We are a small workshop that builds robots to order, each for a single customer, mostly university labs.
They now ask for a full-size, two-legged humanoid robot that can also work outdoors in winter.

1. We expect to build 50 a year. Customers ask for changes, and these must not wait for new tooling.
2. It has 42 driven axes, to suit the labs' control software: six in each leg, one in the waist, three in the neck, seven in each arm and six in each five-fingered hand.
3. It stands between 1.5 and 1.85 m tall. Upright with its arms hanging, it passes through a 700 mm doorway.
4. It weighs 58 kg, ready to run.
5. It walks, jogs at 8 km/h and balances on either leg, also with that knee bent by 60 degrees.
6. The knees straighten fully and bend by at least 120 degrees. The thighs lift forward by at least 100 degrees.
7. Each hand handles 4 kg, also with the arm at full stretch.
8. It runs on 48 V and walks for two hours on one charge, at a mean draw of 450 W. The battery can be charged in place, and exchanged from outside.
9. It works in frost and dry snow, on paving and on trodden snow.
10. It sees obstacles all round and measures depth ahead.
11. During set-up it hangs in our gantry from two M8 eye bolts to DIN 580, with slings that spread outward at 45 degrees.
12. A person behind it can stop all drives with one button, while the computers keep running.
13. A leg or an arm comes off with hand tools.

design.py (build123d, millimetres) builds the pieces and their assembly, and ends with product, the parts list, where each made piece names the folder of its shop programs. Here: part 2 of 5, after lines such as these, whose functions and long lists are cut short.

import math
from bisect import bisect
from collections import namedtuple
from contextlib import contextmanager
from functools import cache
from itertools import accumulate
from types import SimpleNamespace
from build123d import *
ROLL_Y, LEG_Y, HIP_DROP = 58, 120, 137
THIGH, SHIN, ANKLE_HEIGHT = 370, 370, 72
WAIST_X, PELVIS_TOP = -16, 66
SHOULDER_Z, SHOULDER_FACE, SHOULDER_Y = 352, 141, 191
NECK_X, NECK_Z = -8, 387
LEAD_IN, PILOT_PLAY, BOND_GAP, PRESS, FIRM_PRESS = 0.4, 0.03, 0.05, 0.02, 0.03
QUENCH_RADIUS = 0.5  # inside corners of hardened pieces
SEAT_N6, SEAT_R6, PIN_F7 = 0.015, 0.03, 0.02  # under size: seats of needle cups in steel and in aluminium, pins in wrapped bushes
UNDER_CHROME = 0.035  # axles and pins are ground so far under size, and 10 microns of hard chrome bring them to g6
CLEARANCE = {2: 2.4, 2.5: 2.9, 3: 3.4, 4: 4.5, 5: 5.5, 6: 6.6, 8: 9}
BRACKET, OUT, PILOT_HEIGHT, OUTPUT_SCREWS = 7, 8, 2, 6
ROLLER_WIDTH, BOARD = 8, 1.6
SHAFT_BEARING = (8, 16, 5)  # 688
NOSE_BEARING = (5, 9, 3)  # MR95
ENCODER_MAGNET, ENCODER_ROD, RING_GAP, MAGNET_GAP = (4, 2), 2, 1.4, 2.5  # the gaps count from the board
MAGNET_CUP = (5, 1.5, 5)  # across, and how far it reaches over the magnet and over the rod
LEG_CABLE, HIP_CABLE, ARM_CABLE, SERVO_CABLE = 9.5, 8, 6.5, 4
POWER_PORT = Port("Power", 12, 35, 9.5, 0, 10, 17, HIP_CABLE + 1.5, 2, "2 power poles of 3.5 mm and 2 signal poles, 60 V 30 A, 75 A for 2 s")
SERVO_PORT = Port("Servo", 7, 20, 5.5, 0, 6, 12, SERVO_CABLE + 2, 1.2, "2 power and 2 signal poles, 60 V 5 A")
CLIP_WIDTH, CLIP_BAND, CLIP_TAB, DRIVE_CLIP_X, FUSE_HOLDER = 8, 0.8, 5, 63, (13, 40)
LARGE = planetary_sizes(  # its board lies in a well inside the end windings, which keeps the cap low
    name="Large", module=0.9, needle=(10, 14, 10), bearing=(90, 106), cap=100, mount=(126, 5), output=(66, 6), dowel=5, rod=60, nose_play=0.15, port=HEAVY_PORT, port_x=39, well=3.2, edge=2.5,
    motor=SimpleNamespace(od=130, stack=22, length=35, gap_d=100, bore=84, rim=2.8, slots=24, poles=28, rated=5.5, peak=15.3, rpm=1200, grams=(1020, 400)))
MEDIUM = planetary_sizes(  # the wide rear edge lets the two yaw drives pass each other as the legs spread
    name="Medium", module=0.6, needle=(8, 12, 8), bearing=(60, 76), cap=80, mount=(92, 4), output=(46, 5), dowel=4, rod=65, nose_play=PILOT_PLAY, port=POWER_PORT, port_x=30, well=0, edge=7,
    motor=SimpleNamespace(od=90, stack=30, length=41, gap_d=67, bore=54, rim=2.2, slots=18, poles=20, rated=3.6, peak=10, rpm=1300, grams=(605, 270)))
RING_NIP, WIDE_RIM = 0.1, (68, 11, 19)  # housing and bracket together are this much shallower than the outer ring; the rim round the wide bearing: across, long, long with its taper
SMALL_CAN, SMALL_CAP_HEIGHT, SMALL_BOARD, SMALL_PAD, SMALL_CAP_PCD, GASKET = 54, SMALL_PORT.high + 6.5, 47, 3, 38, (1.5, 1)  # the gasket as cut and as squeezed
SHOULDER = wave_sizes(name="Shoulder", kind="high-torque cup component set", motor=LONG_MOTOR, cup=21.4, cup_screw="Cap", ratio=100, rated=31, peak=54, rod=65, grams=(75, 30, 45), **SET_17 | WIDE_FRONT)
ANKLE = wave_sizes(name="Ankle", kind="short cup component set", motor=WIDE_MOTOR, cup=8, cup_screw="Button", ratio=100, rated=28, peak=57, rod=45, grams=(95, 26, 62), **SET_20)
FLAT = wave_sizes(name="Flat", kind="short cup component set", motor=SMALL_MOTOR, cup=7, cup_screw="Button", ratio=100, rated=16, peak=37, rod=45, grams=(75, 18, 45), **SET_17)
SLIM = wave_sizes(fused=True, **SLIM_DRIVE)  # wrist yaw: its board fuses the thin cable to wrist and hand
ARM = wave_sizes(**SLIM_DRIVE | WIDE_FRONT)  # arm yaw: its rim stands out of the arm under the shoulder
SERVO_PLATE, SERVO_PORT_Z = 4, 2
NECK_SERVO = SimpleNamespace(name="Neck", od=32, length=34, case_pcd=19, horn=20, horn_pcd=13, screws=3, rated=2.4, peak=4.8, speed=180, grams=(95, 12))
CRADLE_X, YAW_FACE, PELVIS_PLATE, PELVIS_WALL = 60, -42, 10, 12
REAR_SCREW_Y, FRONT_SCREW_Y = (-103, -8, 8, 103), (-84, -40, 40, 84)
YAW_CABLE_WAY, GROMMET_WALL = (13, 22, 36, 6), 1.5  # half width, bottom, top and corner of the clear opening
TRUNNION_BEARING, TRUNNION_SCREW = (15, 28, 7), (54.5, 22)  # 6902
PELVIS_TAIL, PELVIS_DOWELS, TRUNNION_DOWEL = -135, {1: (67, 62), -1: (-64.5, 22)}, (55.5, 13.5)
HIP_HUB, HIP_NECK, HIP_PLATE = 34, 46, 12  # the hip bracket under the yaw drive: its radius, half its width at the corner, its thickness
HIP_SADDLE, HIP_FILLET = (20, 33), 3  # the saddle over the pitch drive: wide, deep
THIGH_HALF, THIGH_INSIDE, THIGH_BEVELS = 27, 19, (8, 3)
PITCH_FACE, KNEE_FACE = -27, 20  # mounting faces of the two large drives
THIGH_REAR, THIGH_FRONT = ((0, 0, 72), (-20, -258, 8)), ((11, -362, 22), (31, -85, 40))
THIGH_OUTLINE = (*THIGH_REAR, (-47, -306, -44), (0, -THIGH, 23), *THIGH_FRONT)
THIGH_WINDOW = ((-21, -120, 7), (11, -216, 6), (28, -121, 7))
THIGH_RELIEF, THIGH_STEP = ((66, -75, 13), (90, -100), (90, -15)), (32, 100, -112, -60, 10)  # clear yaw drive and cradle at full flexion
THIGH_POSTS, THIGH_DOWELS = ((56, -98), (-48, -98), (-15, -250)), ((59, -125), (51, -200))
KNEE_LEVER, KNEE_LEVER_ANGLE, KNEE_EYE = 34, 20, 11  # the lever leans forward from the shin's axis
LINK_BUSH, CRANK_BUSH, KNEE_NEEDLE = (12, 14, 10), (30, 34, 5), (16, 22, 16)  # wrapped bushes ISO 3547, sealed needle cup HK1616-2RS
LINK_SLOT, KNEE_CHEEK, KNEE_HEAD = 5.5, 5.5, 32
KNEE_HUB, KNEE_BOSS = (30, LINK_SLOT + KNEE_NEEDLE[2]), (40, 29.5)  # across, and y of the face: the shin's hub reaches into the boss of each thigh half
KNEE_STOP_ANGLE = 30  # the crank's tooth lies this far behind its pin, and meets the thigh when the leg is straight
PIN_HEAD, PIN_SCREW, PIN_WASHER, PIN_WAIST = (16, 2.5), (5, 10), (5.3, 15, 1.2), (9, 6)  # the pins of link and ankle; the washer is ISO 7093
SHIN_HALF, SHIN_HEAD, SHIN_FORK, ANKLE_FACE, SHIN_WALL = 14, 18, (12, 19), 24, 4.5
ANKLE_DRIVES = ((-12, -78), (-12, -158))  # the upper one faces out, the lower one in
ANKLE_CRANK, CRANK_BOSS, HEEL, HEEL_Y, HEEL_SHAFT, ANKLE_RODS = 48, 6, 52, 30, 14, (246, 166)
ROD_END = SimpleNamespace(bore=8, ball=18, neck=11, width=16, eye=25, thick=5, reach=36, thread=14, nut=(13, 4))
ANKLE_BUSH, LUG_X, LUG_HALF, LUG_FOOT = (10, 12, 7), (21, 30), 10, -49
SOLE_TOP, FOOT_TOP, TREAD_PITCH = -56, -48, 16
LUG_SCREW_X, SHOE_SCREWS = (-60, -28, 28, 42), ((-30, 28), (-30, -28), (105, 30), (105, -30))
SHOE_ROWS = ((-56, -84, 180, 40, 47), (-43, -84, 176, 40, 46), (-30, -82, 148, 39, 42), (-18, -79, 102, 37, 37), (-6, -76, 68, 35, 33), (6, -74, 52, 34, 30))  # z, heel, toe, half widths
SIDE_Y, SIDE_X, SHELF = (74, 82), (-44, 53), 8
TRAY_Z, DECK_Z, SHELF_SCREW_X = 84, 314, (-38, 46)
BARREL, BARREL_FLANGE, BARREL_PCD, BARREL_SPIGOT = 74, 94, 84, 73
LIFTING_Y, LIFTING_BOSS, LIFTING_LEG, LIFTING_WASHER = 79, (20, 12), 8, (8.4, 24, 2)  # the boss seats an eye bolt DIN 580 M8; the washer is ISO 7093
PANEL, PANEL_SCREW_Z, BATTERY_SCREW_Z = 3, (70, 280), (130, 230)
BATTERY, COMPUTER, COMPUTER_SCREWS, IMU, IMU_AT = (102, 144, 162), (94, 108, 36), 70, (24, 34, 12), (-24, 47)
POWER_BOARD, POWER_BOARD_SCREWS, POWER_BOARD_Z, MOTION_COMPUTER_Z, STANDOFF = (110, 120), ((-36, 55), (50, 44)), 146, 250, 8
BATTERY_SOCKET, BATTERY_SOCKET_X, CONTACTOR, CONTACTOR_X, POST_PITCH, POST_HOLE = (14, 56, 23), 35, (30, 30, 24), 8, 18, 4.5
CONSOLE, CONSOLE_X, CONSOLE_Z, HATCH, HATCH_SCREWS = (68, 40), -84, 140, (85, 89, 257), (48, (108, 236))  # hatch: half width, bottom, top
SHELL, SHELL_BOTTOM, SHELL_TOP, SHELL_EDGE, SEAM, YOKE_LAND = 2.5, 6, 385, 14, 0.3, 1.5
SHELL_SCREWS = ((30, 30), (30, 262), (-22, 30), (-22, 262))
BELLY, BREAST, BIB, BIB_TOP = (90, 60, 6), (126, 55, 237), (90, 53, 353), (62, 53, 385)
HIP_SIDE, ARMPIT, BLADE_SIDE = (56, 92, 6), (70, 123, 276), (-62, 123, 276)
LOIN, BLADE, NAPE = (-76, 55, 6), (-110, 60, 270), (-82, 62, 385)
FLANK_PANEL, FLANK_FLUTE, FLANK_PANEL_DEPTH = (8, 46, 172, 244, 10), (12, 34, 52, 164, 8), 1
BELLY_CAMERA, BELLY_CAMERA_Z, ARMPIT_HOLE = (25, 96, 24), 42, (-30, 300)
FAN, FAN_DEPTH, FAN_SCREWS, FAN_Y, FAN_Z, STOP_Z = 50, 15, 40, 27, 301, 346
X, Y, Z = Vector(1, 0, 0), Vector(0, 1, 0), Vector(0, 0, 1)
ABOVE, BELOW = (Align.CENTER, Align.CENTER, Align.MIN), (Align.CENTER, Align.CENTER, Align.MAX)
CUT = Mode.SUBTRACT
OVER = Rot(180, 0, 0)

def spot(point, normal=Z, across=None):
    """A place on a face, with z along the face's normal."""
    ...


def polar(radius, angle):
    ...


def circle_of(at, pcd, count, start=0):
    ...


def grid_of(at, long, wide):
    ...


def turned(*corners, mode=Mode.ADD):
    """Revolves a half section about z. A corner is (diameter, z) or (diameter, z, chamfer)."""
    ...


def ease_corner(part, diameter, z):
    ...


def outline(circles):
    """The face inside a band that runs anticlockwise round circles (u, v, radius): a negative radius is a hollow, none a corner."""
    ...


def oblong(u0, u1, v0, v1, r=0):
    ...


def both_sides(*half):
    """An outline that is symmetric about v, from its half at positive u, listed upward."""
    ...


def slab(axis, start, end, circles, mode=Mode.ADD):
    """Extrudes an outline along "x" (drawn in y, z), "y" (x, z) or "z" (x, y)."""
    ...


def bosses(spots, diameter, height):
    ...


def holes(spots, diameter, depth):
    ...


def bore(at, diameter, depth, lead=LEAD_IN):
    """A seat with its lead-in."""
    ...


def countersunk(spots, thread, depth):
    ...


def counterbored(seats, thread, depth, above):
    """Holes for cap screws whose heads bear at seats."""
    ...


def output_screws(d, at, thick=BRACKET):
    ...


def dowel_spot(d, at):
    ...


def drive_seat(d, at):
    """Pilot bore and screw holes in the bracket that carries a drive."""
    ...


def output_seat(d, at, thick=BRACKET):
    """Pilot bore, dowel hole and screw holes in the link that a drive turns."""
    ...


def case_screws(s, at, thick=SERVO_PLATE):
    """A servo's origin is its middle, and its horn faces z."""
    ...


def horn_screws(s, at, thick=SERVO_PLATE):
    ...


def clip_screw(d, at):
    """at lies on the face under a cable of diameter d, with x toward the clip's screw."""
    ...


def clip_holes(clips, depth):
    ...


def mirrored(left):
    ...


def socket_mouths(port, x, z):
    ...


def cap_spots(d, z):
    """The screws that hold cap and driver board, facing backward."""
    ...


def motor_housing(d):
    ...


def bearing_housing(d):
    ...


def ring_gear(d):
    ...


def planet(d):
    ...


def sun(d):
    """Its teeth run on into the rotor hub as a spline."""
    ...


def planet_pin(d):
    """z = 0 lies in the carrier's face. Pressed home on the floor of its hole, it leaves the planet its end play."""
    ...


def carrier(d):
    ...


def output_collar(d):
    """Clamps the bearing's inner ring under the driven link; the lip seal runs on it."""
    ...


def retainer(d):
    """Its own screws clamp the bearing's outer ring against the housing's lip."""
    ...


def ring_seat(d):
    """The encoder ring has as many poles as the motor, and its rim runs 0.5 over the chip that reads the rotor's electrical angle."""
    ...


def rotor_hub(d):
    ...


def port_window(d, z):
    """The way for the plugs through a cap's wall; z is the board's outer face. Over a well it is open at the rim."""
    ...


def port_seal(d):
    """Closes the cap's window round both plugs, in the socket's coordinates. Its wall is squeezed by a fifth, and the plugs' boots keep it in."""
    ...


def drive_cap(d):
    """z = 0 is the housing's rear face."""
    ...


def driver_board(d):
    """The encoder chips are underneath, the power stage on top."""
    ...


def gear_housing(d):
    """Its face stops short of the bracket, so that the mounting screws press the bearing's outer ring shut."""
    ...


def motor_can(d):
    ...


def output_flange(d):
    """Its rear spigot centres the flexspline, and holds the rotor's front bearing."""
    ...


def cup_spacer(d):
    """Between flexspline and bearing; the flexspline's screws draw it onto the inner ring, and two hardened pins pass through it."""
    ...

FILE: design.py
def rotor_shaft(d):
    """It runs in a bearing at each end, with rotor and wave generator between them."""
    front, seat, journal, way = -d.width - d.hub[1], d.motor.bore - PILOT_PLAY, SHAFT_BEARING[0], ENCODER_ROD + 0.6
    nose, neck, tail, hollow = d.nose_z - d.seat, min(d.shaft - 0.2, 6.2), d.board_z + RING_GAP, MAGNET_CUP[0] + 0.5
    with BuildPart() as shaft:
        turned((way, nose + NOSE_BEARING[2]), (NOSE_BEARING[0], nose + NOSE_BEARING[2], LEAD_IN), (NOSE_BEARING[0], nose), (neck, nose), (neck, 0), (d.shaft + PRESS, -1),
               (d.shaft + PRESS, front), (seat, front, LEAD_IN), (seat, d.bearing_z + 1.5, LEAD_IN), (journal + 2, d.bearing_z + 1.5), (journal + 2, d.bearing_z), (journal, d.bearing_z),
               (journal, tail + d.ring[2], 0.2), *ring_seat(d)[::-1], (hollow, tail), (hollow, front - 4), (way + 1, front - 4), (way + 1, -3), (way, -3))
    return shaft.part


def make_small_cap():
    board = -SMALL_PAD - BOARD
    with BuildPart() as cap:
        turned((0, -SMALL_CAP_HEIGHT), (SMALL_CAN, -SMALL_CAP_HEIGHT, 1.2), (SMALL_CAN, -GASKET[1]), (SMALL_CAN - 5, -GASKET[1]), (SMALL_CAN - 5, 1.5 - SMALL_CAP_HEIGHT), (0, 1.5 - SMALL_CAP_HEIGHT))
        bosses(cap_spots(FLAT, board), 7.4, SMALL_CAP_HEIGHT + board - 1)
        counterbored(cap_spots(FLAT, board - 3.2), 2.5, 4, SMALL_CAP_HEIGHT)
        port_window(FLAT, board)
    return cap.part


def make_cap_gasket():
    with BuildPart() as gasket:
        Cylinder(SMALL_CAN / 2, GASKET[0], align=ABOVE)
        Hole(SMALL_CAN / 2 - 3)
    return gasket.part


# ======== Bought servo actuators of wrist and neck


def make_servo_case(s):
    front = s.length / 2 - 2
    with BuildPart() as case:
        turned((0, -s.length / 2), (s.od, -s.length / 2, 1), (s.od, 2), (s.od - 1, 2.5), (s.od, 3), (s.od, front, 1), (s.horn + 0.1, front), (s.horn + 0.1, front - 6), (0, front - 6))
        holes(case_screws(s, Pos(), 0), 3, 6)
        socket_mouths(SERVO_PORT, s.od / 2, SERVO_PORT_Z - s.length / 2)
    return case.part


def make_servo_horn(s):
    with BuildPart() as horn:
        turned((0, s.length / 2 - 7.95), (s.horn, s.length / 2 - 7.95), (s.horn, s.length / 2, LEAD_IN), (0, s.length / 2))
        holes(horn_screws(s, Pos(), 0), 3, 6)
    return horn.part


# ======== The drives' pieces in their sizes


def make_large_motor_housing():
    return motor_housing(LARGE)


def make_large_bearing_housing():
    return bearing_housing(LARGE)


def make_large_cap():
    return drive_cap(LARGE)


def make_large_ring_gear():
    return ring_gear(LARGE)


def make_large_planet():
    return planet(LARGE)


def make_large_sun():
    return sun(LARGE)


def make_large_planet_pin():
    return planet_pin(LARGE)


def make_large_carrier():
    return carrier(LARGE)


def make_large_collar():
    return output_collar(LARGE)


def make_large_retainer():
    return retainer(LARGE)


def make_large_rotor_hub():
    return rotor_hub(LARGE)


def make_large_driver_board():
    return driver_board(LARGE)


def make_medium_motor_housing():
    return motor_housing(MEDIUM)


def make_medium_bearing_housing():
    return bearing_housing(MEDIUM)


def make_medium_cap():
    return drive_cap(MEDIUM)


def make_medium_ring_gear():
    return ring_gear(MEDIUM)


def make_medium_planet():
    return planet(MEDIUM)


def make_medium_sun():
    return sun(MEDIUM)


def make_medium_planet_pin():
    return planet_pin(MEDIUM)


def make_medium_carrier():
    return carrier(MEDIUM)


def make_medium_collar():
    return output_collar(MEDIUM)


def make_medium_retainer():
    return retainer(MEDIUM)


def make_medium_rotor_hub():
    return rotor_hub(MEDIUM)


def make_medium_driver_board():
    return driver_board(MEDIUM)


def make_shoulder_gear_housing():
    return gear_housing(SHOULDER)


def make_flat_gear_housing():
    return gear_housing(FLAT)


def make_slim_gear_housing():
    return gear_housing(SLIM)


def make_arm_gear_housing():
    return gear_housing(ARM)


def make_wide_output_flange_17():
    return output_flange(SHOULDER)


def make_wide_cup_spacer_17():
    return cup_spacer(SHOULDER)


def make_wide_output_flange_14():
    return output_flange(ARM)


def make_wide_cup_spacer_14():
    return cup_spacer(ARM)


def make_output_flange_17():
    return output_flange(FLAT)


def make_cup_spacer_17():
    return cup_spacer(FLAT)


def make_output_flange_14():
    return output_flange(SLIM)


def make_cup_spacer_14():
    return cup_spacer(SLIM)


def make_shoulder_motor_can():
    return motor_can(SHOULDER)


def make_shoulder_rotor_shaft():
    return rotor_shaft(SHOULDER)


def make_flat_motor_can():
    return motor_can(FLAT)


def make_flat_rotor_shaft():
    return rotor_shaft(FLAT)


def make_slim_motor_can():
    return motor_can(SLIM)


def make_slim_rotor_shaft():
    return rotor_shaft(SLIM)


def make_ankle_gear_housing():
    return gear_housing(ANKLE)


def make_ankle_motor_can():
    return motor_can(ANKLE)


def make_ankle_rotor_shaft():
    return rotor_shaft(ANKLE)


def make_output_flange_20():
    return output_flange(ANKLE)


def make_cup_spacer_20():
    return cup_spacer(ANKLE)


def make_heavy_port_seal():
    return port_seal(LARGE)


def make_port_seal():
    return port_seal(MEDIUM)


def make_small_port_seal():
    return port_seal(FLAT)


def make_small_driver_board():
    return driver_board(FLAT)


def make_fused_driver_board():
    return driver_board(SLIM)


# ======== Pelvis and hips

ROLL_AT = {way: spot((-CRADLE_X - OUT, way * ROLL_Y, 0), X, Z) for way in (1, -1)}
ROLL_OUT = spot((-CRADLE_X - OUT, 0, 0), X, -Z)
YAW_AT, YAW_OUT = spot((0, 0, YAW_FACE), -Z, (-1, -1, 0)), spot((0, 0, YAW_FACE), -Z, Y)
HIP = Pos(0, LEG_Y - ROLL_Y, -HIP_DROP)
PITCH_AT, PITCH_OUT = HIP * spot((0, PITCH_FACE, 0), Y, (-1, 0, 1)), spot((0, PITCH_FACE, 0), Y, Z)
WAIST_AT, WAIST_OUT = spot((0, 0, 0), -Z, -X), spot((WAIST_X, 0, PELVIS_TOP + OUT), -Z)
PELVIS_UNDER, PELVIS_INSIDE = PELVIS_TOP - PELVIS_PLATE, CRADLE_X + 1
# The legs' cables cross the waist in open loops, and are held on the pelvis's rear edge, outside the circle that the torso sweeps
PELVIS_CLIPS = [(d, spot((PELVIS_TAIL, y, PELVIS_TOP - PELVIS_PLATE / 2), -X, Y)) for d, y in ((LEG_CABLE, 7), (HIP_CABLE, ROLL_Y + POWER_PORT.wide / 4))]


def pelvis_screws(way, z):
    return [Pos(way * (PELVIS_INSIDE + PELVIS_WALL / 2), y, z) for y in (FRONT_SCREW_Y if way > 0 else REAR_SCREW_Y)]


def trunnion_screws(z):
    return [spot((TRUNNION_SCREW[0], way * TRUNNION_SCREW[1], z), -Z) for way in (1, -1)]


def pelvis_dowels(way, z):
    """With the trunnions' dowels they keep both bearings of each roll axis in line."""
    return [Pos(PELVIS_DOWELS[way][0], side * PELVIS_DOWELS[way][1], z) for side in (1, -1)]


def trunnion_dowels(z):
    return [spot((TRUNNION_DOWEL[0], way * TRUNNION_DOWEL[1], z), -Z) for way in (1, -1)]


def make_pelvis_top():
    front, rear = PELVIS_INSIDE + PELVIS_WALL, PELVIS_TAIL + 14
    with BuildPart() as plate:
        slab("z", PELVIS_UNDER, PELVIS_TOP, [(rear, -74, 14), (-66, -99, 12), (20, -88, 20), (front - 8, -89, 8), (front - 8, 89, 8), (20, 88, 20), (-66, 99, 12), (rear, 74, 14)])
        for way in (1, -1):
            slab("z", PELVIS_UNDER, PELVIS_TOP - 4, oblong(-52, 50, way * 68 - 26, way * 68 + 26, 10), CUT)
        slab("z", PELVIS_UNDER, PELVIS_TOP - 4, oblong(rear - 2, -80, -76, 76, 10), CUT)
        output_seat(MEDIUM, WAIST_OUT, PELVIS_PLATE)
        countersunk(pelvis_screws(1, PELVIS_TOP) + pelvis_screws(-1, PELVIS_TOP), 5, PELVIS_PLATE)
        holes(pelvis_dowels(1, PELVIS_TOP) + pelvis_dowels(-1, PELVIS_TOP), 4, PELVIS_PLATE)
        clip_holes(PELVIS_CLIPS, 8)
    return plate.part


def yaw_cable_way(more, mode=CUT):
    half, low, high, corner = YAW_CABLE_WAY
    slab("x", -PELVIS_INSIDE - BRACKET, -PELVIS_INSIDE, oblong(-half - more, half + more, low - more, high + more, corner + more), mode)


def make_pelvis_grommet():
    with BuildPart() as grommet:
        yaw_cable_way(GROMMET_WALL, Mode.ADD)
        yaw_cable_way(0)
    return grommet.part


def make_pelvis_rear():
    r, face = MEDIUM.od / 2, -PELVIS_INSIDE - BRACKET
    with BuildPart() as plate:
        slab("x", face, -PELVIS_INSIDE, both_sides((0, -42, -14), (ROLL_Y, 0, r), (ROLL_Y + r, PELVIS_UNDER)))
        for low, high in ((-ROLL_Y - r, -96), (-15, 15), (96, ROLL_Y + r)):
            slab("x", -PELVIS_INSIDE - PELVIS_WALL, face, oblong(low, high, PELVIS_UNDER - 17, PELVIS_UNDER))
        for way in (1, -1):
            drive_seat(MEDIUM, ROLL_AT[way])
        yaw_cable_way(GROMMET_WALL)
        holes(pelvis_screws(-1, PELVIS_UNDER), 5, 14)
        holes(pelvis_dowels(-1, PELVIS_UNDER), 4, 8)
    return plate.part


def make_pelvis_front():
    with BuildPart() as plate:
        slab("x", PELVIS_INSIDE, PELVIS_INSIDE + PELVIS_WALL, both_sides((15, 26, -14), (ROLL_Y - 12, -18, 12), (ROLL_Y + 12, -18, 12), (86, 40, 10), (96, PELVIS_UNDER)))
        for way in (1, -1):
            seat = spot((PELVIS_INSIDE, way * ROLL_Y, 0), -X)
            bore(seat, TRUNNION_BEARING[1], TRUNNION_BEARING[2])
            holes([seat], TRUNNION_BEARING[1] - 4, PELVIS_WALL)
            holes(circle_of(seat, 38, 6), 3.4, PELVIS_WALL)
            slab("x", PELVIS_INSIDE, PELVIS_INSIDE + 8, oblong(way * 61 - 22, way * 61 + 22, 24, 38, 5), CUT)
        holes(pelvis_screws(1, PELVIS_UNDER), 5, 14)
        holes(pelvis_dowels(1, PELVIS_UNDER), 4, 8)
    return plate.part


def make_hip_cradle():
    low = YAW_FACE - BRACKET
    with BuildPart() as cradle:
        slab("z", low, YAW_FACE, [(-CRADLE_X, -33), (0, 0, MEDIUM.od / 2), (CRADLE_X, -29), (CRADLE_X, 29), (0, 0, MEDIUM.od / 2), (-CRADLE_X, 33)])
        slab("x", -CRADLE_X, BRACKET - CRADLE_X, [(-33, low), (33, low), (0, 0, 33)])
        drive_seat(MEDIUM, YAW_AT)
        output_seat(MEDIUM, ROLL_OUT)
        countersunk(trunnion_screws(low), 4, BRACKET)
        holes(trunnion_dowels(low), 3, BRACKET)
    return cradle.part


def make_hip_trunnion():
    pin = spot((CRADLE_X, 0, 0), X)
    with BuildPart() as block:
        slab("x", CRADLE_X - BRACKET, CRADLE_X, both_sides((29, YAW_FACE), (29, YAW_FACE + 14), (0, 0, 14)))
        slab("z", YAW_FACE, YAW_FACE + 14, oblong(CRADLE_X - 13, CRADLE_X, -29, 29))
        holes([Pos()], MEDIUM.od + 1.4, -YAW_FACE)
        bosses([pin], TRUNNION_BEARING[0] + 3, 1)
        bosses([pin], TRUNNION_BEARING[0], 1 + TRUNNION_BEARING[2])
        chamfer(block.edges().sort_by(Axis.X)[-1], LEAD_IN)
        holes(trunnion_screws(YAW_FACE), 4, 10)
        holes(trunnion_dowels(YAW_FACE), 3, 7)
    return block.part


def make_hip_bracket():
    """A saddle, filleted at its root, braces the corner on both sides of the pitch drive."""
    top, face, r, (wide, deep) = YAW_FACE - OUT, PITCH_AT.position.Y, LARGE.od / 2, HIP_SADDLE
    under = top - HIP_PLATE
    with BuildPart() as bracket:
        slab("y", face - wide, face + BRACKET, [(0, -HIP_DROP, r), (HIP_NECK, top - 10), (HIP_NECK - 8, top), (8 - HIP_NECK, top), (-HIP_NECK, top - 10)])  # its corners pass under the pelvis
        slab("z", under, top, both_sides((0, 0, HIP_HUB), (HIP_NECK - 8, face - wide)))
        with BuildPart(mode=CUT) as room:
            slab("y", -HIP_HUB, face, both_sides((r + 20, -2 * HIP_DROP), (r + 20, top - deep), (57, top - deep + 4, -4), (18, under - 22, 22)))
            fillet(room.edges().group_by(Axis.Y)[-1], HIP_FILLET)
        drive_seat(LARGE, PITCH_AT)
        output_seat(MEDIUM, YAW_OUT, HIP_PLATE)
    return bracket.part


# ======== Thigh and knee

LEVER = Vector(math.sin(math.radians(KNEE_LEVER_ANGLE)), 0, math.cos(math.radians(KNEE_LEVER_ANGLE))) * KNEE_LEVER
KNEE_AT, KNEE_OUT = spot((0, KNEE_FACE, 0), -Y, -Z), spot((0, KNEE_FACE, 0), -Y, LEVER)
KNEE_CRANK = KNEE_FACE - OUT - LINK_SLOT
CHEEK_FACE = OUT + KNEE_CRANK + 2 * LINK_SLOT
ANKLE_FUSE_AT, THIGH_CLIP = spot((-34, -THIGH_INSIDE, -178), Y, (6, 0, 1)), (ARM_CABLE, spot((-26, -THIGH_INSIDE, -226), Y, X))


def thigh_screws(y, normal=Y):
    return [spot((x, y, z), normal) for x, z in THIGH_POSTS]


def bevel(pair, y, size):
    """Takes 45 degrees off the straight edge between two circles of a side outline."""
    (x0, z0, r0), (x1, z1, r1) = pair
    u, w = polar(1, math.degrees(math.atan2(z1 - z0, x1 - x0) - math.acos((r0 - r1) / math.hypot(x1 - x0, z1 - z0))))
    with Locations(spot(((x0 + x1 + (r0 + r1) * u) / 2, y, (z0 + z1 + (r0 + r1) * w) / 2), (-w, 0, u), Y)):
        Box(size * math.sqrt(2), size * math.sqrt(2), math.hypot(x1 - x0, z1 - z0) + 18 * size, rotation=(0, 0, 45), mode=CUT)


def swung(circles, angle):
    return [(*polar(math.hypot(u, v), angle + math.degrees(math.atan2(v, u))), r) for u, v, r in circles]


def thigh_half(way):
    """The outer (1) or inner (-1) half of the left thigh: closed in front and round the hub, open behind. The hub's plate laps far over the side plate."""
    outer, hub = way * THIGH_HALF, KNEE_FACE - BRACKET if way > 0 else PITCH_FACE + OUT + BRACKET
    lower = (-80, -400), (60, -400), (60, -324), (36.5, -324), (48, -145, 5)
    stop = [(0, 0, 69), *swung(((63, -6, 6), (53.5, 2, -2), (50, 15, -2), (58, 25.5, 6)), 90 - KNEE_LEVER_ANGLE + KNEE_STOP_ANGLE)] if way > 0 else []
    with BuildPart() as half:
        slab("y", 0, outer, THIGH_OUTLINE)
        slab("y", 0, hub, [(0, 0, 69), (-50, -84, 5), (*THIGH_POSTS[1], -6), (-80, -104), *lower, (*THIGH_POSTS[0], -6), (62, -85, 5), *stop], CUT)
        slab("y", 0, way * THIGH_INSIDE, [(-80, -110), *lower], CUT)
        slab("y", 0, way * THIGH_INSIDE, [(*THIGH_POSTS[2], 6)])
        slab("y", 0, way * (LINK_SLOT + 2), oblong(20, 60, -330, -280), CUT)  # the link comes out here
        slab("y", 0, outer, THIGH_WINDOW, CUT)
        bevel(THIGH_FRONT, outer, THIGH_BEVELS[0])
        bevel(THIGH_REAR, outer, THIGH_BEVELS[1])
        face, recess = (KNEE_FACE, LARGE.od / 2 + 0.5) if way > 0 else (PITCH_FACE + OUT, 100)
        slab("y", face, outer, [(0, 0, recess)], CUT)
        slab("y", face, outer, oblong(-90, 90, -44, 0), CUT)
        slab("y", outer, way * KNEE_BOSS[1], [(0, -THIGH, KNEE_BOSS[0] / 2)])
        slab("y", 0, way * (KNEE_HUB[1] + 1), [(0, -THIGH, KNEE_HUB[0] / 2 + 0.5)], CUT)
        bore(spot((0, way * KNEE_BOSS[1], -THIGH), Y * way), KNEE_NEEDLE[0], THIGH_HALF)
        holes([spot((x, 0, z), -Y * way) for x, z in THIGH_DOWELS], 3, 7.5)
        if way > 0:
            drive_seat(LARGE, KNEE_AT)
            counterbored(thigh_screws(THIGH_HALF - 5), 4, THIGH_HALF, 5)
        else:
            output_seat(LARGE, PITCH_OUT)
            bosses([spot((0, hub, 0), Y)], CRANK_BUSH[0] - PILOT_PLAY, -hub - LINK_SLOT - 0.3)  # the knee crank's second journal
            chamfer([e for e in half.edges().filter_by(GeomType.CIRCLE) if abs(2 * e.radius - CRANK_BUSH[0]) < 0.1 and e.arc_center.Y > hub + 1], LEAD_IN)
            holes([spot((0, 0, 0), Y)], LARGE.pilot, -hub)
            slab("y", 0, outer, THIGH_RELIEF, CUT)
            slab("y", face, outer, oblong(*THIGH_STEP), CUT)
            holes(thigh_screws(0), 4, 12)
            holes(thigh_screws(-THIGH_HALF, -Y)[2:], 8, THIGH_HALF - 12)  # the lowest post is hollow
            holes([clip_screw(*THIGH_CLIP), clip_screw(FUSE_HOLDER[0], ANKLE_FUSE_AT)], 3, THIGH_HALF - THIGH_INSIDE)
    return half.part


def make_left_thigh_outer():
    return thigh_half(1)


def make_left_thigh_inner():
    return thigh_half(-1)


def make_left_knee_crank():
    """In the knee drive's coordinates, with the pin on x. Two of the output screws also hold the cheek. Its tooth stops the linkage short of its dead centre."""
    seats = output_screws(LARGE, Pos(), KNEE_CRANK)
    with BuildPart() as crank:
        slab("z", OUT, OUT + KNEE_CRANK, [(0, 0, LARGE.collar / 2), *swung(((60, -8, 2), (62, -1, 1), (53, 5, -5)), KNEE_STOP_ANGLE)])
        bore(Pos(0, 0, OUT) * OVER, LARGE.pilot, KNEE_CRANK)
        holes([dowel_spot(LARGE, Pos()) * OVER], LARGE.dowel, KNEE_CRANK)
        holes(seats[:2], CLEARANCE[6], KNEE_CRANK)
        countersunk(seats[2:], 6, KNEE_CRANK)
        bore(Pos(KNEE_LEVER, 0, OUT + KNEE_CRANK), LINK_BUSH[0], KNEE_CRANK)
    return crank.part


def make_left_knee_cheek():
    """It runs on the inner thigh half, so that the link pulls between two bearings."""
    seats = output_screws(LARGE, Pos(), CHEEK_FACE + KNEE_CHEEK - OUT)[:2]
    with BuildPart() as cheek:
        slab("z", CHEEK_FACE, CHEEK_FACE + KNEE_CHEEK, [(KNEE_LEVER, 0, KNEE_EYE), *((s.position.X, s.position.Y, 9) for s in seats), (0, 0, CRANK_BUSH[1] / 2 + 6)])
        slab("z", OUT + KNEE_CRANK, CHEEK_FACE, [(s.position.X, s.position.Y, 5.3) for s in seats])
        countersunk(seats, 6, CHEEK_FACE)
        bore(Pos(KNEE_LEVER, 0, CHEEK_FACE) * OVER, LINK_BUSH[0], KNEE_CHEEK)
        bore(Pos(0, 0, CHEEK_FACE + KNEE_CHEEK), CRANK_BUSH[1], KNEE_CHEEK)
    return cheek.part


def make_knee_link():
    half = LINK_BUSH[2] / 2
    with BuildPart() as rod:
        slab("y", -half, half, both_sides((0, -THIGH, KNEE_EYE), (17, 19 - THIGH, -12), (8, -THIGH / 2), (17, -19, -12), (0, 0, KNEE_EYE)))
        for z in (0, -THIGH):
            bore(spot((0, half, z), Y), LINK_BUSH[1], 2 * half)
    return rod.part


def make_knee_axle():
    """A push fit in both thigh halves, so that the leg comes off without a press. Thin hard chrome keeps it from rusting between the sealed cups."""
    journal, half = KNEE_NEEDLE[0] - UNDER_CHROME, KNEE_BOSS[1]
    with BuildPart() as axle:
        turned((6, 0.1 - half), (journal, 0.1 - half, 0.8), (journal, half), (KNEE_HEAD, half), (KNEE_HEAD, half + 3, 1), (10, half + 3), (5, half + 0.5), (5, 16 - half), (6, 16 - half))
        ease_corner(axle, journal, half)
    return axle.part


def headed_pin(d, length, waist=False):
    """z = 0 lies under the head. A screw and a washer on the other end keep it in its fork."""
    journal, thread, (across, wide) = d - UNDER_CHROME, length - PIN_SCREW[1] - 2, PIN_WAIST
    low, high = (length - wide) / 2, (length + wide) / 2
    groove = [(journal, low), (across, low + 0.5), (across, high - 0.5), (journal, high)] if waist else []
    with BuildPart() as pin:
        turned((0, -PIN_HEAD[1]), (PIN_HEAD[0], -PIN_HEAD[1], 0.8), (PIN_HEAD[0], 0), (journal, 0), *groove, (journal, length, 0.6), (PIN_SCREW[0], length), (PIN_SCREW[0], thread), (0, thread))
        ease_corner(pin, journal, 0)
    return pin.part


def make_link_pin():
    """Shorter than the shin's fork, which its screw clamps."""
    return headed_pin(LINK_BUSH[0], 2 * SHIN_HALF - 0.1)


def make_knee_cap():
    with BuildPart() as cap:
        turned((0, 0), (KNEE_HEAD, 0), (KNEE_HEAD, 4, 1.5), (0, 4))
        countersunk([Pos(0, 0, 4)], 6, 4)
    return cap.part


# ======== Shin, ankle and foot


def ankle_drive_at(k):
    """The lower drive's plugs point down, clear of the upper one's rod."""
    way, (x, z), (u, w) = (1, -1)[k], ANKLE_DRIVES[k], polar(1, (180, 270)[k])
    return spot((x, way * ANKLE_FACE, z), Y * way, (u, 0, w))

def make_left_shin():
    """Each ankle drive sits in a closed cup, whose floor ties the front and rear walls together."""
    (upper, lower), room = ANKLE_DRIVES, ANKLE.od / 2 + 2
    ring = room + SHIN_WALL
    with BuildPart() as shin:
        slab("y", -SHIN_FORK[1], SHIN_FORK[1], [(LEVER.X, LEVER.Z, KNEE_EYE), (0, 0, 17), (-29, -21, -12), (*upper, ring), (*lower, ring), (-49, -222, -30), (0, -SHIN, 13), (71, -224, -60), (*lower, ring), (*upper, ring), (62, -20, -42)])
        for way in (1, -1):
            slab("y", way * SHIN_HEAD, way * 30, oblong(-60, 60, -60, 60), CUT)
            slab("y", way * SHIN_HALF, way * 30, oblong(-60, 60, 18, 60), CUT)
            slab("y", way * SHIN_HALF, way * 30, oblong(-60, 60, 52 - SHIN, -29.5), CUT)
            slab("y", way * 4, way * 30, [(-4, -212, 8), (-2, 66 - SHIN, 7)], CUT)  # I section
        for k, (x, z) in enumerate(ANKLE_DRIVES):
            way = (1, -1)[k]
            slab("y", way * SHIN_HALF, way * (ANKLE_FACE + BRACKET), [(x, z, ring - 0.5)])
        slab("y", -KNEE_HUB[1], KNEE_HUB[1], [(0, 0, KNEE_HUB[0] / 2)])
        for k, (x, z) in enumerate(ANKLE_DRIVES):
            way = (1, -1)[k]
            slab("y", -way * (ANKLE_FACE + BRACKET), way * ANKLE_FACE, [(x, z, room)], CUT)
            drive_seat(ANKLE, ankle_drive_at(k))
        slab("x", -30, 30, oblong(-LINK_SLOT, LINK_SLOT, -17, 60, 5.2), CUT)
        slab("x", -30, 30, oblong(-SHIN_FORK[0], SHIN_FORK[0], -SHIN - 30, 38 - SHIN, 6.5), CUT)
        for way in (1, -1):
            bore(spot((0, way * KNEE_HUB[1], 0), Y * way), KNEE_NEEDLE[1] - SEAT_R6, KNEE_HUB[1])
            bore(spot((LEVER.X, way * SHIN_HALF, LEVER.Z), Y * way), LINK_BUSH[0], SHIN_HALF)
            bore(spot((0, way * SHIN_FORK[1], -SHIN), Y * way), ANKLE_BUSH[1], SHIN_FORK[1])
    return shin.part


def make_ankle_crank():
    with BuildPart() as crank:
        slab("z", OUT, OUT + BRACKET, [(0, 0, 24), (36, -30, -20), (ANKLE_CRANK, 0, 9), (36, 30, -20)])
        bosses([Pos(ANKLE_CRANK, 0, OUT + BRACKET)], 14, CRANK_BOSS)
        output_seat(ANKLE, Pos())
        holes([Pos(ANKLE_CRANK, 0, OUT + BRACKET + CRANK_BOSS)], ROD_END.bore, BRACKET + CRANK_BOSS)
    return crank.part


def ankle_rod(length):
    with BuildPart() as rod:
        turned((0, 0), (ROD_END.bore, 0, 0.5), (ROD_END.bore, length, 0.5), (0, length))
    return rod.part


def make_long_ankle_rod():
    return ankle_rod(ANKLE_RODS[0])


def make_short_ankle_rod():
    return ankle_rod(ANKLE_RODS[1])


def make_rod_end():
    e = ROD_END
    with BuildPart() as eye:
        slab("y", -e.thick / 2, e.thick / 2, [(0, 0, e.eye / 2)])
        turned((0, -11), (e.thick - 0.4, -11), (12.5, -19), (12.5, -e.reach), (0, -e.reach))
        slab("z", -e.reach, 5 - e.reach, [polar(e.nut[0] / math.sqrt(3), 60 * k) for k in range(6)])
        holes([spot((0, 0, -e.reach), -Z)], e.bore, e.thread)
        Sphere(e.ball / 2 + 0.03, rotation=(90, 0, 0), mode=CUT)
    return eye.part


def make_rod_end_ball():
    """Its long neck lets the eye tilt by 35 degrees; the bore runs along z."""
    with BuildPart() as ball:
        Sphere(ROD_END.ball / 2)
        Cylinder(ROD_END.neck / 2, ROD_END.width)
        Hole(ROD_END.bore / 2)
    return ball.part


def make_jam_nut():
    with BuildPart() as nut:
        slab("z", 0, ROD_END.nut[1], [polar(ROD_END.nut[0] / math.sqrt(3), 60 * k) for k in range(6)])
        Hole(ROD_END.bore / 2)
    return nut.part


def ankle_set_screw(away):
    """In the cross's coordinates: it points up and back, where a key reaches it."""
    return Rot(0, 135, 0) * Pos(0, 0, away)


def make_ankle_pin():
    """Longer than the shin's fork, in whose bushes it turns with the cross; the cross's set screw bears in its waist."""
    return headed_pin(ANKLE_BUSH[0], 2 * SHIN_FORK[1] + 2 * QUENCH_RADIUS, waist=True)


def make_ankle_cross():
    """The roll journals lie along z, the pitch pin along y."""
    journal, shoulder = ANKLE_BUSH[0] - 0.04, LUG_X[0] - 0.1
    with BuildPart() as cross:
        turned((0, -LUG_X[1]), (journal, -LUG_X[1], 0.6), (journal, -shoulder), (17, -shoulder), (17, -14), (28, -8), (28, 8), (17, 14), (17, shoulder), (journal, shoulder), (journal, LUG_X[1], 0.6), (0, LUG_X[1]))
        Box(40, 2 * SHIN_FORK[0] - 0.2, 80, mode=Mode.INTERSECT)
        holes([spot((0, 15, 0), Y)], ANKLE_BUSH[0], 30)
        holes([ankle_set_screw(17)], PIN_SCREW[0], 14)
    return cross.part


def lug_screws(z, which=slice(None)):
    return [spot((x, 0, z), -Z) for x in LUG_SCREW_X[which]]


def make_toe_lug():
    with BuildPart() as lug:
        slab("y", -LUG_HALF, LUG_HALF, [(LUG_X[0], LUG_FOOT), (48, LUG_FOOT), (48, FOOT_TOP + 15), (LUG_X[1] + 10, -10, -10), (LUG_X[1], 10), (LUG_X[0], 10)])
        bore(spot((LUG_X[0], 0, 0), -X), ANKLE_BUSH[1], 10)
        holes(lug_screws(LUG_FOOT, slice(2, 4)), 5, 12)
    return lug.part


def make_heel_lug():
    with BuildPart() as lug:
        slab("y", -LUG_HALF, LUG_HALF, [(-68, LUG_FOOT), (-LUG_X[0], LUG_FOOT), (-LUG_X[0], 10), (-HEEL, 0, HEEL_SHAFT / 2 + 5)])
        bore(spot((-LUG_X[0], 0, 0), X), ANKLE_BUSH[1], 11)
        slab("y", -LUG_HALF, LUG_HALF, [(-44, -24, 10)], CUT)
        bore(spot((-HEEL, LUG_HALF, 0), Y), HEEL_SHAFT, 2 * LUG_HALF)
        holes(lug_screws(LUG_FOOT, slice(0, 2)), 5, 12)
    return lug.part


def make_heel_shaft():
    half = HEEL_Y - ROD_END.width / 2
    with BuildPart() as shaft:
        turned((ROD_END.bore, -half), (HEEL_SHAFT + PRESS, -half, 0.6), (HEEL_SHAFT + PRESS, half, 0.6), (ROD_END.bore, half), (ROD_END.bore, half - 14), (0, half - 14), (0, 14 - half), (ROD_END.bore, 14 - half))
    return shaft.part


def shoe_screws(z):
    return [spot((x, y, z), -Z) for x, y in SHOE_SCREWS]


def footprint(heel, toe, rear, front, less=0):
    r = 0.8 * front
    return [(heel + rear, 0, rear - less), (0.7 * (toe - r), r - front, r - less), (toe - r + 2, 0, r - 2 - less), (0.7 * (toe - r), front - r, r - less)]


def make_foot_plate():
    with BuildPart() as plate:
        slab("z", SOLE_TOP, FOOT_TOP, footprint(*SHOE_ROWS[0][1:], less=6))
        for pocket in (oblong(56, 158, -21, 21, 12), oblong(-18, 48, 14, 31, 7), oblong(-18, 48, -31, -14, 7)):
            slab("z", SOLE_TOP + 2.5, FOOT_TOP, pocket, CUT)
        slab("z", LUG_FOOT, FOOT_TOP, oblong(-90, 70, -LUG_HALF - PILOT_PLAY, LUG_HALF + PILOT_PLAY), CUT)  # keeps both lugs in line
        countersunk(lug_screws(SOLE_TOP), 5, 8)
        counterbored(shoe_screws(FOOT_TOP - 3), 3, 3, 5)
    return plate.part


def make_sole():
    heel, toe = SHOE_ROWS[0][1:3]
    with BuildPart() as sole:
        slab("z", -ANKLE_HEIGHT, SOLE_TOP, footprint(*SHOE_ROWS[0][1:], less=-2))
        slab("y", -60, 60, [(heel - 6, SOLE_TOP), (heel - 6, 5 - ANKLE_HEIGHT), (-55, 60 - ANKLE_HEIGHT, 60), (125, 60 - ANKLE_HEIGHT, 60), (toe + 6, SOLE_TOP - 5), (toe + 6, SOLE_TOP)], Mode.INTERSECT)
        with Locations((35, 0, -ANKLE_HEIGHT)), GridLocations(TREAD_PITCH, 1, 11, 1):
            Cylinder(3, 120, rotation=(90, 0, 0), mode=CUT)
    return sole.part


def make_shoe():
    def last(wall):
        return Solid.make_loft([Pos(0, 0, z - wall) * outline(footprint(*row, less=wall)).outer_wire() for z, *row in SHOE_ROWS])

    with BuildPart() as shoe:
        add(last(0))
        add(last(2), mode=CUT)
        slab("z", -8, 10, oblong(-60, 38, -25, 25, 14), CUT)
        slab("y", -60, 60, [(-100, -13), (-55, -14), (4, 16, 24), (-100, 40)], CUT)  # low at ankle and heel, where the rods come out
        for x, y in SHOE_SCREWS:
            reach = SHOE_ROWS[1][3 if x < 0 else 4] - 1.2
            slab("z", FOOT_TOP, FOOT_TOP + 8, oblong(x - 5, x + 5, *sorted((math.copysign(reach - 1.2 * (x > 0), y), y - math.copysign(5, y)))))
        holes(shoe_screws(FOOT_TOP), 2.3, 8)
    return shoe.part


def make_right_thigh_outer():
    return mirrored(make_left_thigh_outer())


def make_right_thigh_inner():
    return mirrored(make_left_thigh_inner())


def make_right_knee_crank():
    return mirrored(make_left_knee_crank())


def make_right_knee_cheek():
    return mirrored(make_left_knee_cheek())


def make_right_shin():
    return mirrored(make_left_shin())


# ======== Torso frame and what it carries

SHOULDER_AT = {way: spot((0, way * SHOULDER_FACE, SHOULDER_Z), Y * way, -X) for way in (1, -1)}
SIDE_MIDDLE, SIDE_TOP, PANEL_FACE = sum(SIDE_Y) / 2, SHOULDER_Z + BARREL_FLANGE / 2, SIDE_X[1] + PANEL
POWER_BOARD_AT = spot((PANEL_FACE + STANDOFF, 0, POWER_BOARD_Z), X)
COMPUTERS_AT = spot((PANEL_FACE, 0, MOTION_COMPUTER_Z), X), spot((2, 0, DECK_Z), -Z)
BELLY_CAMERA_AT, IMU_PLACE = spot((PANEL_FACE + STANDOFF, 0, BELLY_CAMERA_Z), X), Pos(*IMU_AT, DECK_Z + SHELF) * Rot(0, 0, 90)
BATTERY_SOCKET_AT, BATTERY_REAR = POWER_BOARD_AT * Pos(BATTERY_SOCKET_X, POST_PITCH / 2) * OVER, SIDE_X[1] - 4 - BATTERY[0]
MAIN_SWITCH_AT, CHARGE_SOCKET_AT = (spot((CONSOLE_X, y, CONSOLE_Z), -X) for y in (14, -17))
TRAY_CLIPS = [(d, spot((SHELF_SCREW_X[0], y, TRAY_Z), -Z, -Y)) for d, y in ((LEG_CABLE, 43), (HIP_CABLE, 62))]
ARMPIT_CLIP = ARM_CABLE, spot((SIDE_X[0], SIDE_MIDDLE, 296), -X, -Z)


def base_screws(z, ys=(SIDE_MIDDLE, -SIDE_MIDDLE)):
    return [spot((x, y, z), -Z) for x in (*SHELF_SCREW_X, 4) for y in ys]


def shelf_screws(z, y):
    return [spot((x, way * y, z + SHELF / 2), Y * way) for way in (1, -1) for x in SHELF_SCREW_X]


def edge_screws(x, heights, ys=(SIDE_MIDDLE, -SIDE_MIDDLE)):
    return [spot((x, y, z), X * math.copysign(1, x)) for z in heights for y in ys]


def shell_screws(y, which=slice(None)):
    return [spot((x, way * y, z), Y * way) for way in (1, -1) for x, z in SHELL_SCREWS[which]]


def barrel_screws(at, above):
    return circle_of(at * Pos(0, 0, SIDE_Y[1] - SHOULDER_FACE + above), BARREL_PCD, 6)


def holds_lug(screw):
    """The barrel's two top screws pass through the side, into the lifting lug."""
    return screw.position.Z > SHOULDER_Z + 1


def lifting_points(above):
    """To hang the robot in its gantry, two M8 eye bolts take the place of the yoke's screws, on the same washers: 140 kg each, 100 kg as a pair slung at 45 degrees."""
    return [Pos(0, way * LIFTING_Y, SIDE_TOP + above) for way in (1, -1)]


def hatch_screws(above):
    return edge_screws(BATTERY_REAR - above, HATCH_SCREWS[1], (HATCH_SCREWS[0], -HATCH_SCREWS[0]))


def board_screws(at):
    return [at * Pos(x, way * y) for x, y in POWER_BOARD_SCREWS for way in (1, -1)]


def pair_of(at, apart):
    return circle_of(at, apart, 2, 90)


def make_torso_base():
    with BuildPart() as plate:
        slab("z", -BRACKET, 0, [*oblong(*SIDE_X, -SIDE_Y[1] - 2, SIDE_Y[1] + 2), (0, 0, MEDIUM.od / 2 + 1)])
        drive_seat(MEDIUM, WAIST_AT)
        countersunk(base_screws(-BRACKET), 4, BRACKET)
    return plate.part


def make_torso_side():
    """Its middle plane is y = 0, so that one piece serves both sides."""
    half, (rear, front) = (SIDE_Y[1] - SIDE_Y[0]) / 2, SIDE_X
    with BuildPart() as plate:
        slab("y", -half, half, [(rear, 0), (front, 0), (front, DECK_Z + 12), (3, SHOULDER_Z, BARREL_FLANGE / 2), (-3, SHOULDER_Z, BARREL_FLANGE / 2), (rear, 300)])
        for low, high in ((42, 76), (102, 170), (180, 250), (274, 304)):
            slab("y", -half, half, oblong(rear + 15, front - 15, low, high, 9), CUT)
        holes([spot((0, half, SHOULDER_Z), Y)], BARREL_SPIGOT, 2 * half)
        for at in circle_of(spot((0, half, SHOULDER_Z), Y), BARREL_PCD, 6):
            holes([at], CLEARANCE[4] if holds_lug(at) else 4, 2 * half)
        holes(shelf_screws(TRAY_Z, half)[:2] + shelf_screws(DECK_Z, half)[:2], CLEARANCE[4], 2 * half)
        holes(shell_screws(half)[:4], 3, 2 * half)
        holes(base_screws(0, [0]) + edge_screws(front, PANEL_SCREW_Z, [0]) + edge_screws(rear, BATTERY_SCREW_Z, [0]), 4, 11)
        holes([Pos(0, -SIDE_MIDDLE) * clip_screw(*ARMPIT_CLIP)], 3, 8)
    return plate.part


def lug_leg(way, play=0, mode=Mode.ADD):
    x, z = polar(BARREL_PCD / 2, 60)
    slab("y", way * (SIDE_Y[0] - LIFTING_LEG - play), way * (SIDE_Y[0] + play), both_sides((x, SHOULDER_Z + z - 1, 7 + play), (11 + play, SIDE_TOP + 7 + play / 3)), mode)


def make_lifting_lug():
    """The left one. Its boss stands on the side's top edge and reaches through the yoke, so that the eye bolt seats on steel."""
    with BuildPart() as lug:
        lug_leg(1)
        bosses(lifting_points(0)[:1], *LIFTING_BOSS)
        holes(lifting_points(LIFTING_BOSS[1])[:1], 8, LIFTING_BOSS[1])
        holes([at for at in circle_of(spot((0, SIDE_Y[0], SHOULDER_Z), Y), BARREL_PCD, 6) if holds_lug(at)], 4, LIFTING_LEG)
    return lug.part


def shelf(z):
    slab("z", z, z + SHELF, oblong(*SIDE_X, -SIDE_Y[0], SIDE_Y[0]))
    holes(shelf_screws(z, SIDE_Y[0]), 4, 11)


def make_battery_tray():
    with BuildPart() as tray:
        shelf(TRAY_Z)
        for y in (-32, 32):
            slab("z", TRAY_Z, TRAY_Z + SHELF, oblong(SIDE_X[0] + 12, SIDE_X[1] - 12, y - 27, y + 27, 9), CUT)
        clip_holes(TRAY_CLIPS, SHELF)
    return tray.part


def make_neck_deck():
    with BuildPart() as deck:
        shelf(DECK_Z)
        countersunk(case_screws(NECK_SERVO, Pos(NECK_X, 0, NECK_Z) * NECK_YAW_AT, SHELF), 3, SHELF)
        countersunk(grid_of(COMPUTERS_AT[1] * OVER * Pos(0, 0, SHELF), COMPUTER_SCREWS, COMPUTER_SCREWS), 3, SHELF)
        holes(pair_of(IMU_PLACE, IMU[1] - 6), 3, SHELF)
    return deck.part


def make_front_panel():
    """In the coordinates of its front face: x up, y to the right."""
    with BuildPart() as panel:
        slab("z", -PANEL, 0, oblong(BELLY_CAMERA_Z - 14, MOTION_COMPUTER_Z + 48, -SIDE_MIDDLE, SIDE_MIDDLE, 8))
        for z in PANEL_SCREW_Z:
            slab("z", -PANEL, 0, oblong(z - 8, z + 8, -SIDE_MIDDLE - 6, SIDE_MIDDLE + 6, 4))
        for x, up, reach in ((POWER_BOARD_Z, 45, 44), (MOTION_COMPUTER_Z, 30, 26)):
            slab("z", -PANEL, 0, oblong(x - 30, x + up, -reach, reach, 8), CUT)
        holes([Pos(z, way * SIDE_MIDDLE) for z in PANEL_SCREW_Z for way in (1, -1)], CLEARANCE[4], PANEL)
        holes(board_screws(Pos(POWER_BOARD_Z, 0)) + grid_of(Pos(MOTION_COMPUTER_Z, 0), COMPUTER_SCREWS, COMPUTER_SCREWS) + pair_of(Pos(BELLY_CAMERA_Z, 0), BELLY_CAMERA[1] / 2), CLEARANCE[3], PANEL)
        for way in (1, -1):  # cable ways
            slab("z", -PANEL, 0, oblong(60, 85, way * 35 - 31, way * 35 + 31, 6), CUT)
            slab("z", -PANEL, 0, oblong(254, 290, way * 62 - 8, way * 62 + 8, 6), CUT)
    return panel.part


def make_shoulder_barrel():
    """In the coordinates of the shoulder pitch drive inside it."""
    foot, room = SIDE_Y[1] - SHOULDER_FACE, WIDE_RIM[0] + 1
    with BuildPart() as barrel:
        turned((0, 0), (room, 0), (room, foot - 3), (BARREL_SPIGOT - PILOT_PLAY, foot - 3, LEAD_IN), (BARREL_SPIGOT - PILOT_PLAY, foot),
               (BARREL_FLANGE, foot), (BARREL_FLANGE, foot + 5, LEAD_IN), (BARREL, foot + 5), (BARREL, BRACKET, 2), (0, BRACKET))
        drive_seat(SHOULDER, Pos())
        holes(barrel_screws(Pos(), 5), CLEARANCE[4], 5)
    return barrel.part


def console(less):
    wide, high = (size / 2 - less for size in CONSOLE)
    return oblong(-wide, wide, CONSOLE_Z - high, CONSOLE_Z + high, 8 - less)


def make_battery():
    """It slides in from the back onto the power board's socket. Main switch and charging socket stand on its console."""
    deep, wide, high = BATTERY
    low, front = TRAY_Z + SHELF, BATTERY_REAR + deep
    with BuildPart() as pack:
        slab("z", low, low + high, oblong(front - deep, front, -wide / 2, wide / 2, 4))
        for z in BATTERY_SCREW_Z:
            slab("x", SIDE_X[0] - 3, SIDE_X[0], oblong(-SIDE_Y[1] - 1, SIDE_Y[1] + 1, z - 9, z + 9, 3))
        holes(edge_screws(SIDE_X[0] - 3, BATTERY_SCREW_Z), CLEARANCE[4], 3)
        slab("x", BATTERY_REAR, BATTERY_REAR + 14, oblong(-40, 40, low + 95, low + 119, 8), CUT)  # grip
        slab("x", CONSOLE_X, BATTERY_REAR, console(0))
        holes(hatch_screws(0), 3, 8)
        holes([MAIN_SWITCH_AT, CHARGE_SOCKET_AT], 16, 15)
        with Locations(BATTERY_SOCKET_AT):
            Box(BATTERY_SOCKET[0] + 1, BATTERY_SOCKET[1] + 1, BATTERY_SOCKET[2], align=ABOVE, mode=CUT)
    return pack.part


def make_main_switch():
    with BuildPart() as knob:
        turned((0, -12), (16, -12), (16, 0), (26, 0), (26, 4, 1), (0, 4))
        slab("z", 4, 12, oblong(-11, 11, -3, 3, 2))
    return knob.part


def make_charge_socket():
    """With its cap on."""
    with BuildPart() as socket:
        turned((0, -12), (16, -12), (16, 0), (22, 0), (22, 2), (18, 2), (18, 10, 1), (0, 10))
    return socket.part


def make_battery_socket():
    with BuildPart() as socket:
        Box(*BATTERY_SOCKET, align=ABOVE)
        chamfer(socket.edges().group_by(Axis.Z)[-1], 1.5)
    return socket.part


def make_contactor():
    with BuildPart() as case:
        slab("z", 0, CONTACTOR[2], oblong(-CONTACTOR[0] / 2, CONTACTOR[0] / 2, -CONTACTOR[1] / 2, CONTACTOR[1] / 2, 2))
    return case.part


def make_computer():
    long, wide, high = COMPUTER
    with BuildPart() as box:
        slab("z", 0, high, oblong(-long / 2, long / 2, -wide / 2, wide / 2, 6))
        with Locations((0, 0, high)), GridLocations(1, 8, 1, 12):
            Box(long, 4, 12, mode=CUT)
        holes(grid_of(OVER, COMPUTER_SCREWS, COMPUTER_SCREWS), 3, 7)
    return box.part


def make_inertial_unit():
    with BuildPart() as unit:
        Box(IMU[0], IMU[1], 3, align=ABOVE)
        Box(IMU[0], IMU[1] - 13, IMU[2], align=ABOVE)
        holes(pair_of(Pos(0, 0, 3), IMU[1] - 6), CLEARANCE[3], 3)
    return unit.part


def make_camera(deep, wide, high):
    """It looks along z."""
    with BuildPart() as camera:
        slab("z", 0, deep, oblong(-high / 2, high / 2, -wide / 2, wide / 2, 8))
        holes([Pos(0, k * wide / 3.4, deep) for k in (-1, 0, 1)], 9, 1.5)
        holes(pair_of(OVER, wide / 2), 3, 7)
    return camera.part


def make_fan():
    with BuildPart() as fan:
        slab("z", 0, FAN_DEPTH, oblong(-FAN / 2, FAN / 2, -FAN / 2, FAN / 2, 3))
        turned((FAN / 2, 0), (FAN - 2, 0), (FAN - 2, FAN_DEPTH), (FAN / 2, FAN_DEPTH), mode=CUT)
        with Locations((0, 0, FAN_DEPTH / 2)), PolarLocations(18, 7):
            Box(12.6, 10, 0.8, rotation=(50, 0, 0))
        holes(grid_of(Pos(0, 0, FAN_DEPTH), FAN_SCREWS, FAN_SCREWS), 2.8, FAN_DEPTH)
    return fan.part


def make_stop_button():
    """The head, above the panel's face; its M16 neck goes through the panel."""
    with BuildPart() as head:
        turned((0, -12), (16, -12), (16, 0), (22, 0), (22, 8), (30, 10), (30, 19, 3), (0, 19))
    return head.part


def make_stop_contacts():
    with BuildPart() as block:
        slab("z", -30, -SHELL, oblong(-12, 12, -12, 12, 4))
        holes([Pos()], 16, 13)
    return block.part


# ======== Torso shell


def facet(a, b, c):
    """The plane through three points, facing away from the torso's middle."""
    normal = (Vector(b) - Vector(a)).cross(Vector(c) - Vector(a))
    return Plane(a, z_dir=normal * math.copysign(1, normal.dot(Vector(a) - Vector(0, 0, SHELL_TOP / 2))))


def level(a, b):
    return facet(a, b, Vector(a) + Y)


def on_back(low, high, y, z):
    t = (z - low[2]) / (high[2] - low[2])
    return spot((low[0] + t * (high[0] - low[0]), y, z), level(low, high).z_dir, Y)


FANS_AT, STOP_AT = [on_back(BLADE, NAPE, way * FAN_Y, FAN_Z) for way in (1, -1)], on_back(BLADE, NAPE, 0, STOP_Z)


@cache
def trunk(wall=0):
    """The faceted body, open at both ends; with a wall, the room inside it."""
    flanks = [(BELLY, BREAST, ARMPIT), (BREAST, BIB, ARMPIT), (HIP_SIDE, ARMPIT, BLADE_SIDE), (LOIN, BLADE, BLADE_SIDE), (BLADE, NAPE, BLADE_SIDE)]
    planes = [facet(*((x, way * y, z) for x, y, z in corners)) for corners in flanks for way in (1, -1)]
    planes += [level(*pair) for pair in ((BELLY, BREAST), (BREAST, BIB), (BIB, BIB_TOP), (LOIN, BLADE), (BLADE, NAPE))]
    with BuildPart() as body:
        slab("z", SHELL_BOTTOM - 10, SHELL_TOP + 10, oblong(-200, 200, -200, 200))
        for plane in planes:
            split(body.part, plane.offset(-wall), Keep.BOTTOM)
        fillet([e for e in body.edges() if SHELL_BOTTOM - 9 < e.center().Z < SHELL_TOP + 9], SHELL_EDGE - wall)
        slab("z", SHELL_BOTTOM - wall, SHELL_TOP + wall, oblong(-200, 200, -200, 200), Mode.INTERSECT)
    return body.part


def barrel_ways():
    for way in (1, -1):
        slab("y", way * 90, way * 160, [(0, SHOULDER_Z, BARREL / 2 + 0.6)], CUT)


@cache
def trunk_shell():
    with BuildPart() as room:
        add(trunk(SHELL))
        holes([s * OVER for s in shell_screws(SIDE_Y[1])], 11, 60)
    with BuildPart() as shell:
        add(trunk())
        add(room.part, mode=CUT)
        counterbored(shell_screws(SIDE_Y[1] + 4), 3, 4, 60)
        barrel_ways()
    return shell.part


def bib(play):
    """The yoke's tongue in the top of the chest."""
    return both_sides((BIB[1] - 7, BIB[2] + 6, 5 + play), (BIB[1] + 12 + play, SHELL_TOP + 5))


def make_chest_shell():
    with BuildPart() as panels:  # a panel is sunk into each flank, and a long flute under it
        for outline in (FLANK_PANEL, FLANK_FLUTE):
            slab("y", -150, 150, oblong(*outline))
        add(trunk(FLANK_PANEL_DEPTH), mode=CUT)
    with BuildPart() as chest:
        add(trunk_shell())
        add(panels.part, mode=CUT)
        split(chest.part, Plane.YZ.offset(SEAM))
        slab("x", 0, 150, bib(SEAM), CUT)
        slab("x", 0, 150, oblong(-BELLY_CAMERA[1] / 2 - 3, BELLY_CAMERA[1] / 2 + 3, BELLY_CAMERA_Z - 10, BELLY_CAMERA_Z + 10, 7), CUT)
    return chest.part


def hatch_way(less, mode):
    half, low, high = HATCH
    slab("x", -150, SIDE_X[0], oblong(less - half, half - less, low + less, high - less, 5 - less), mode)


def make_back_cover():
    """Air comes in under the chest, rises over power board and motion computer, and passes under the other computer to the fans. The baffle shuts the short way behind the battery."""
    with BuildPart() as baffle:
        add(trunk(1))
        slab("z", HATCH[2] + 1, HATCH[2] + 3, oblong(-150, 0, -150, 150), Mode.INTERSECT)
        slab("z", 0, SHELL_TOP, oblong(SIDE_X[0] - 1, 10, -SIDE_Y[1] - 1, SIDE_Y[1] + 1), CUT)
        holes([s * OVER for s in shell_screws(SIDE_Y[1])], 9, 60)
    with BuildPart() as back:
        add([trunk_shell(), baffle.part])
        split(back.part, Plane.YZ.offset(-SEAM), Keep.BOTTOM)
        hatch_way(0, CUT)
        for y in range(-18, 19, 6):
            with Locations(*(at * Pos(0, y) for at in FANS_AT)):
                Box(2 * round(math.sqrt((FAN / 2 - 2) ** 2 - y**2)), 4.5, 10, mode=CUT)
        holes([s for at in FANS_AT for s in grid_of(at, FAN_SCREWS, FAN_SCREWS)[::3]], 3.9, 5)
        holes([STOP_AT], 16.3, 5)
        slab("y", -140, 140, [(*ARMPIT_HOLE, 6), (0, ARMPIT_HOLE[1], 3.5)], CUT)  # open to the seam: the cover comes off over the arm cables
        for way in (1, -1):
            slab("x", -100, -60, oblong(way * 46 - 17, way * 46 + 17, TRAY_Z - 12, HATCH[1] + 8, 6), CUT)  # leg cables
    return back.part


def make_battery_hatch():
    with BuildPart() as posts:
        bosses(hatch_screws(0), 10, 60)
        add(trunk(1), mode=Mode.INTERSECT)
    with BuildPart() as hatch:
        add(trunk_shell())
        hatch_way(2 * SEAM, Mode.INTERSECT)
        add(posts.part)
        counterbored(hatch_screws(4), 3, 4, 60)
        slab("x", -150, BATTERY_REAR, console(2), CUT)
    return hatch.part
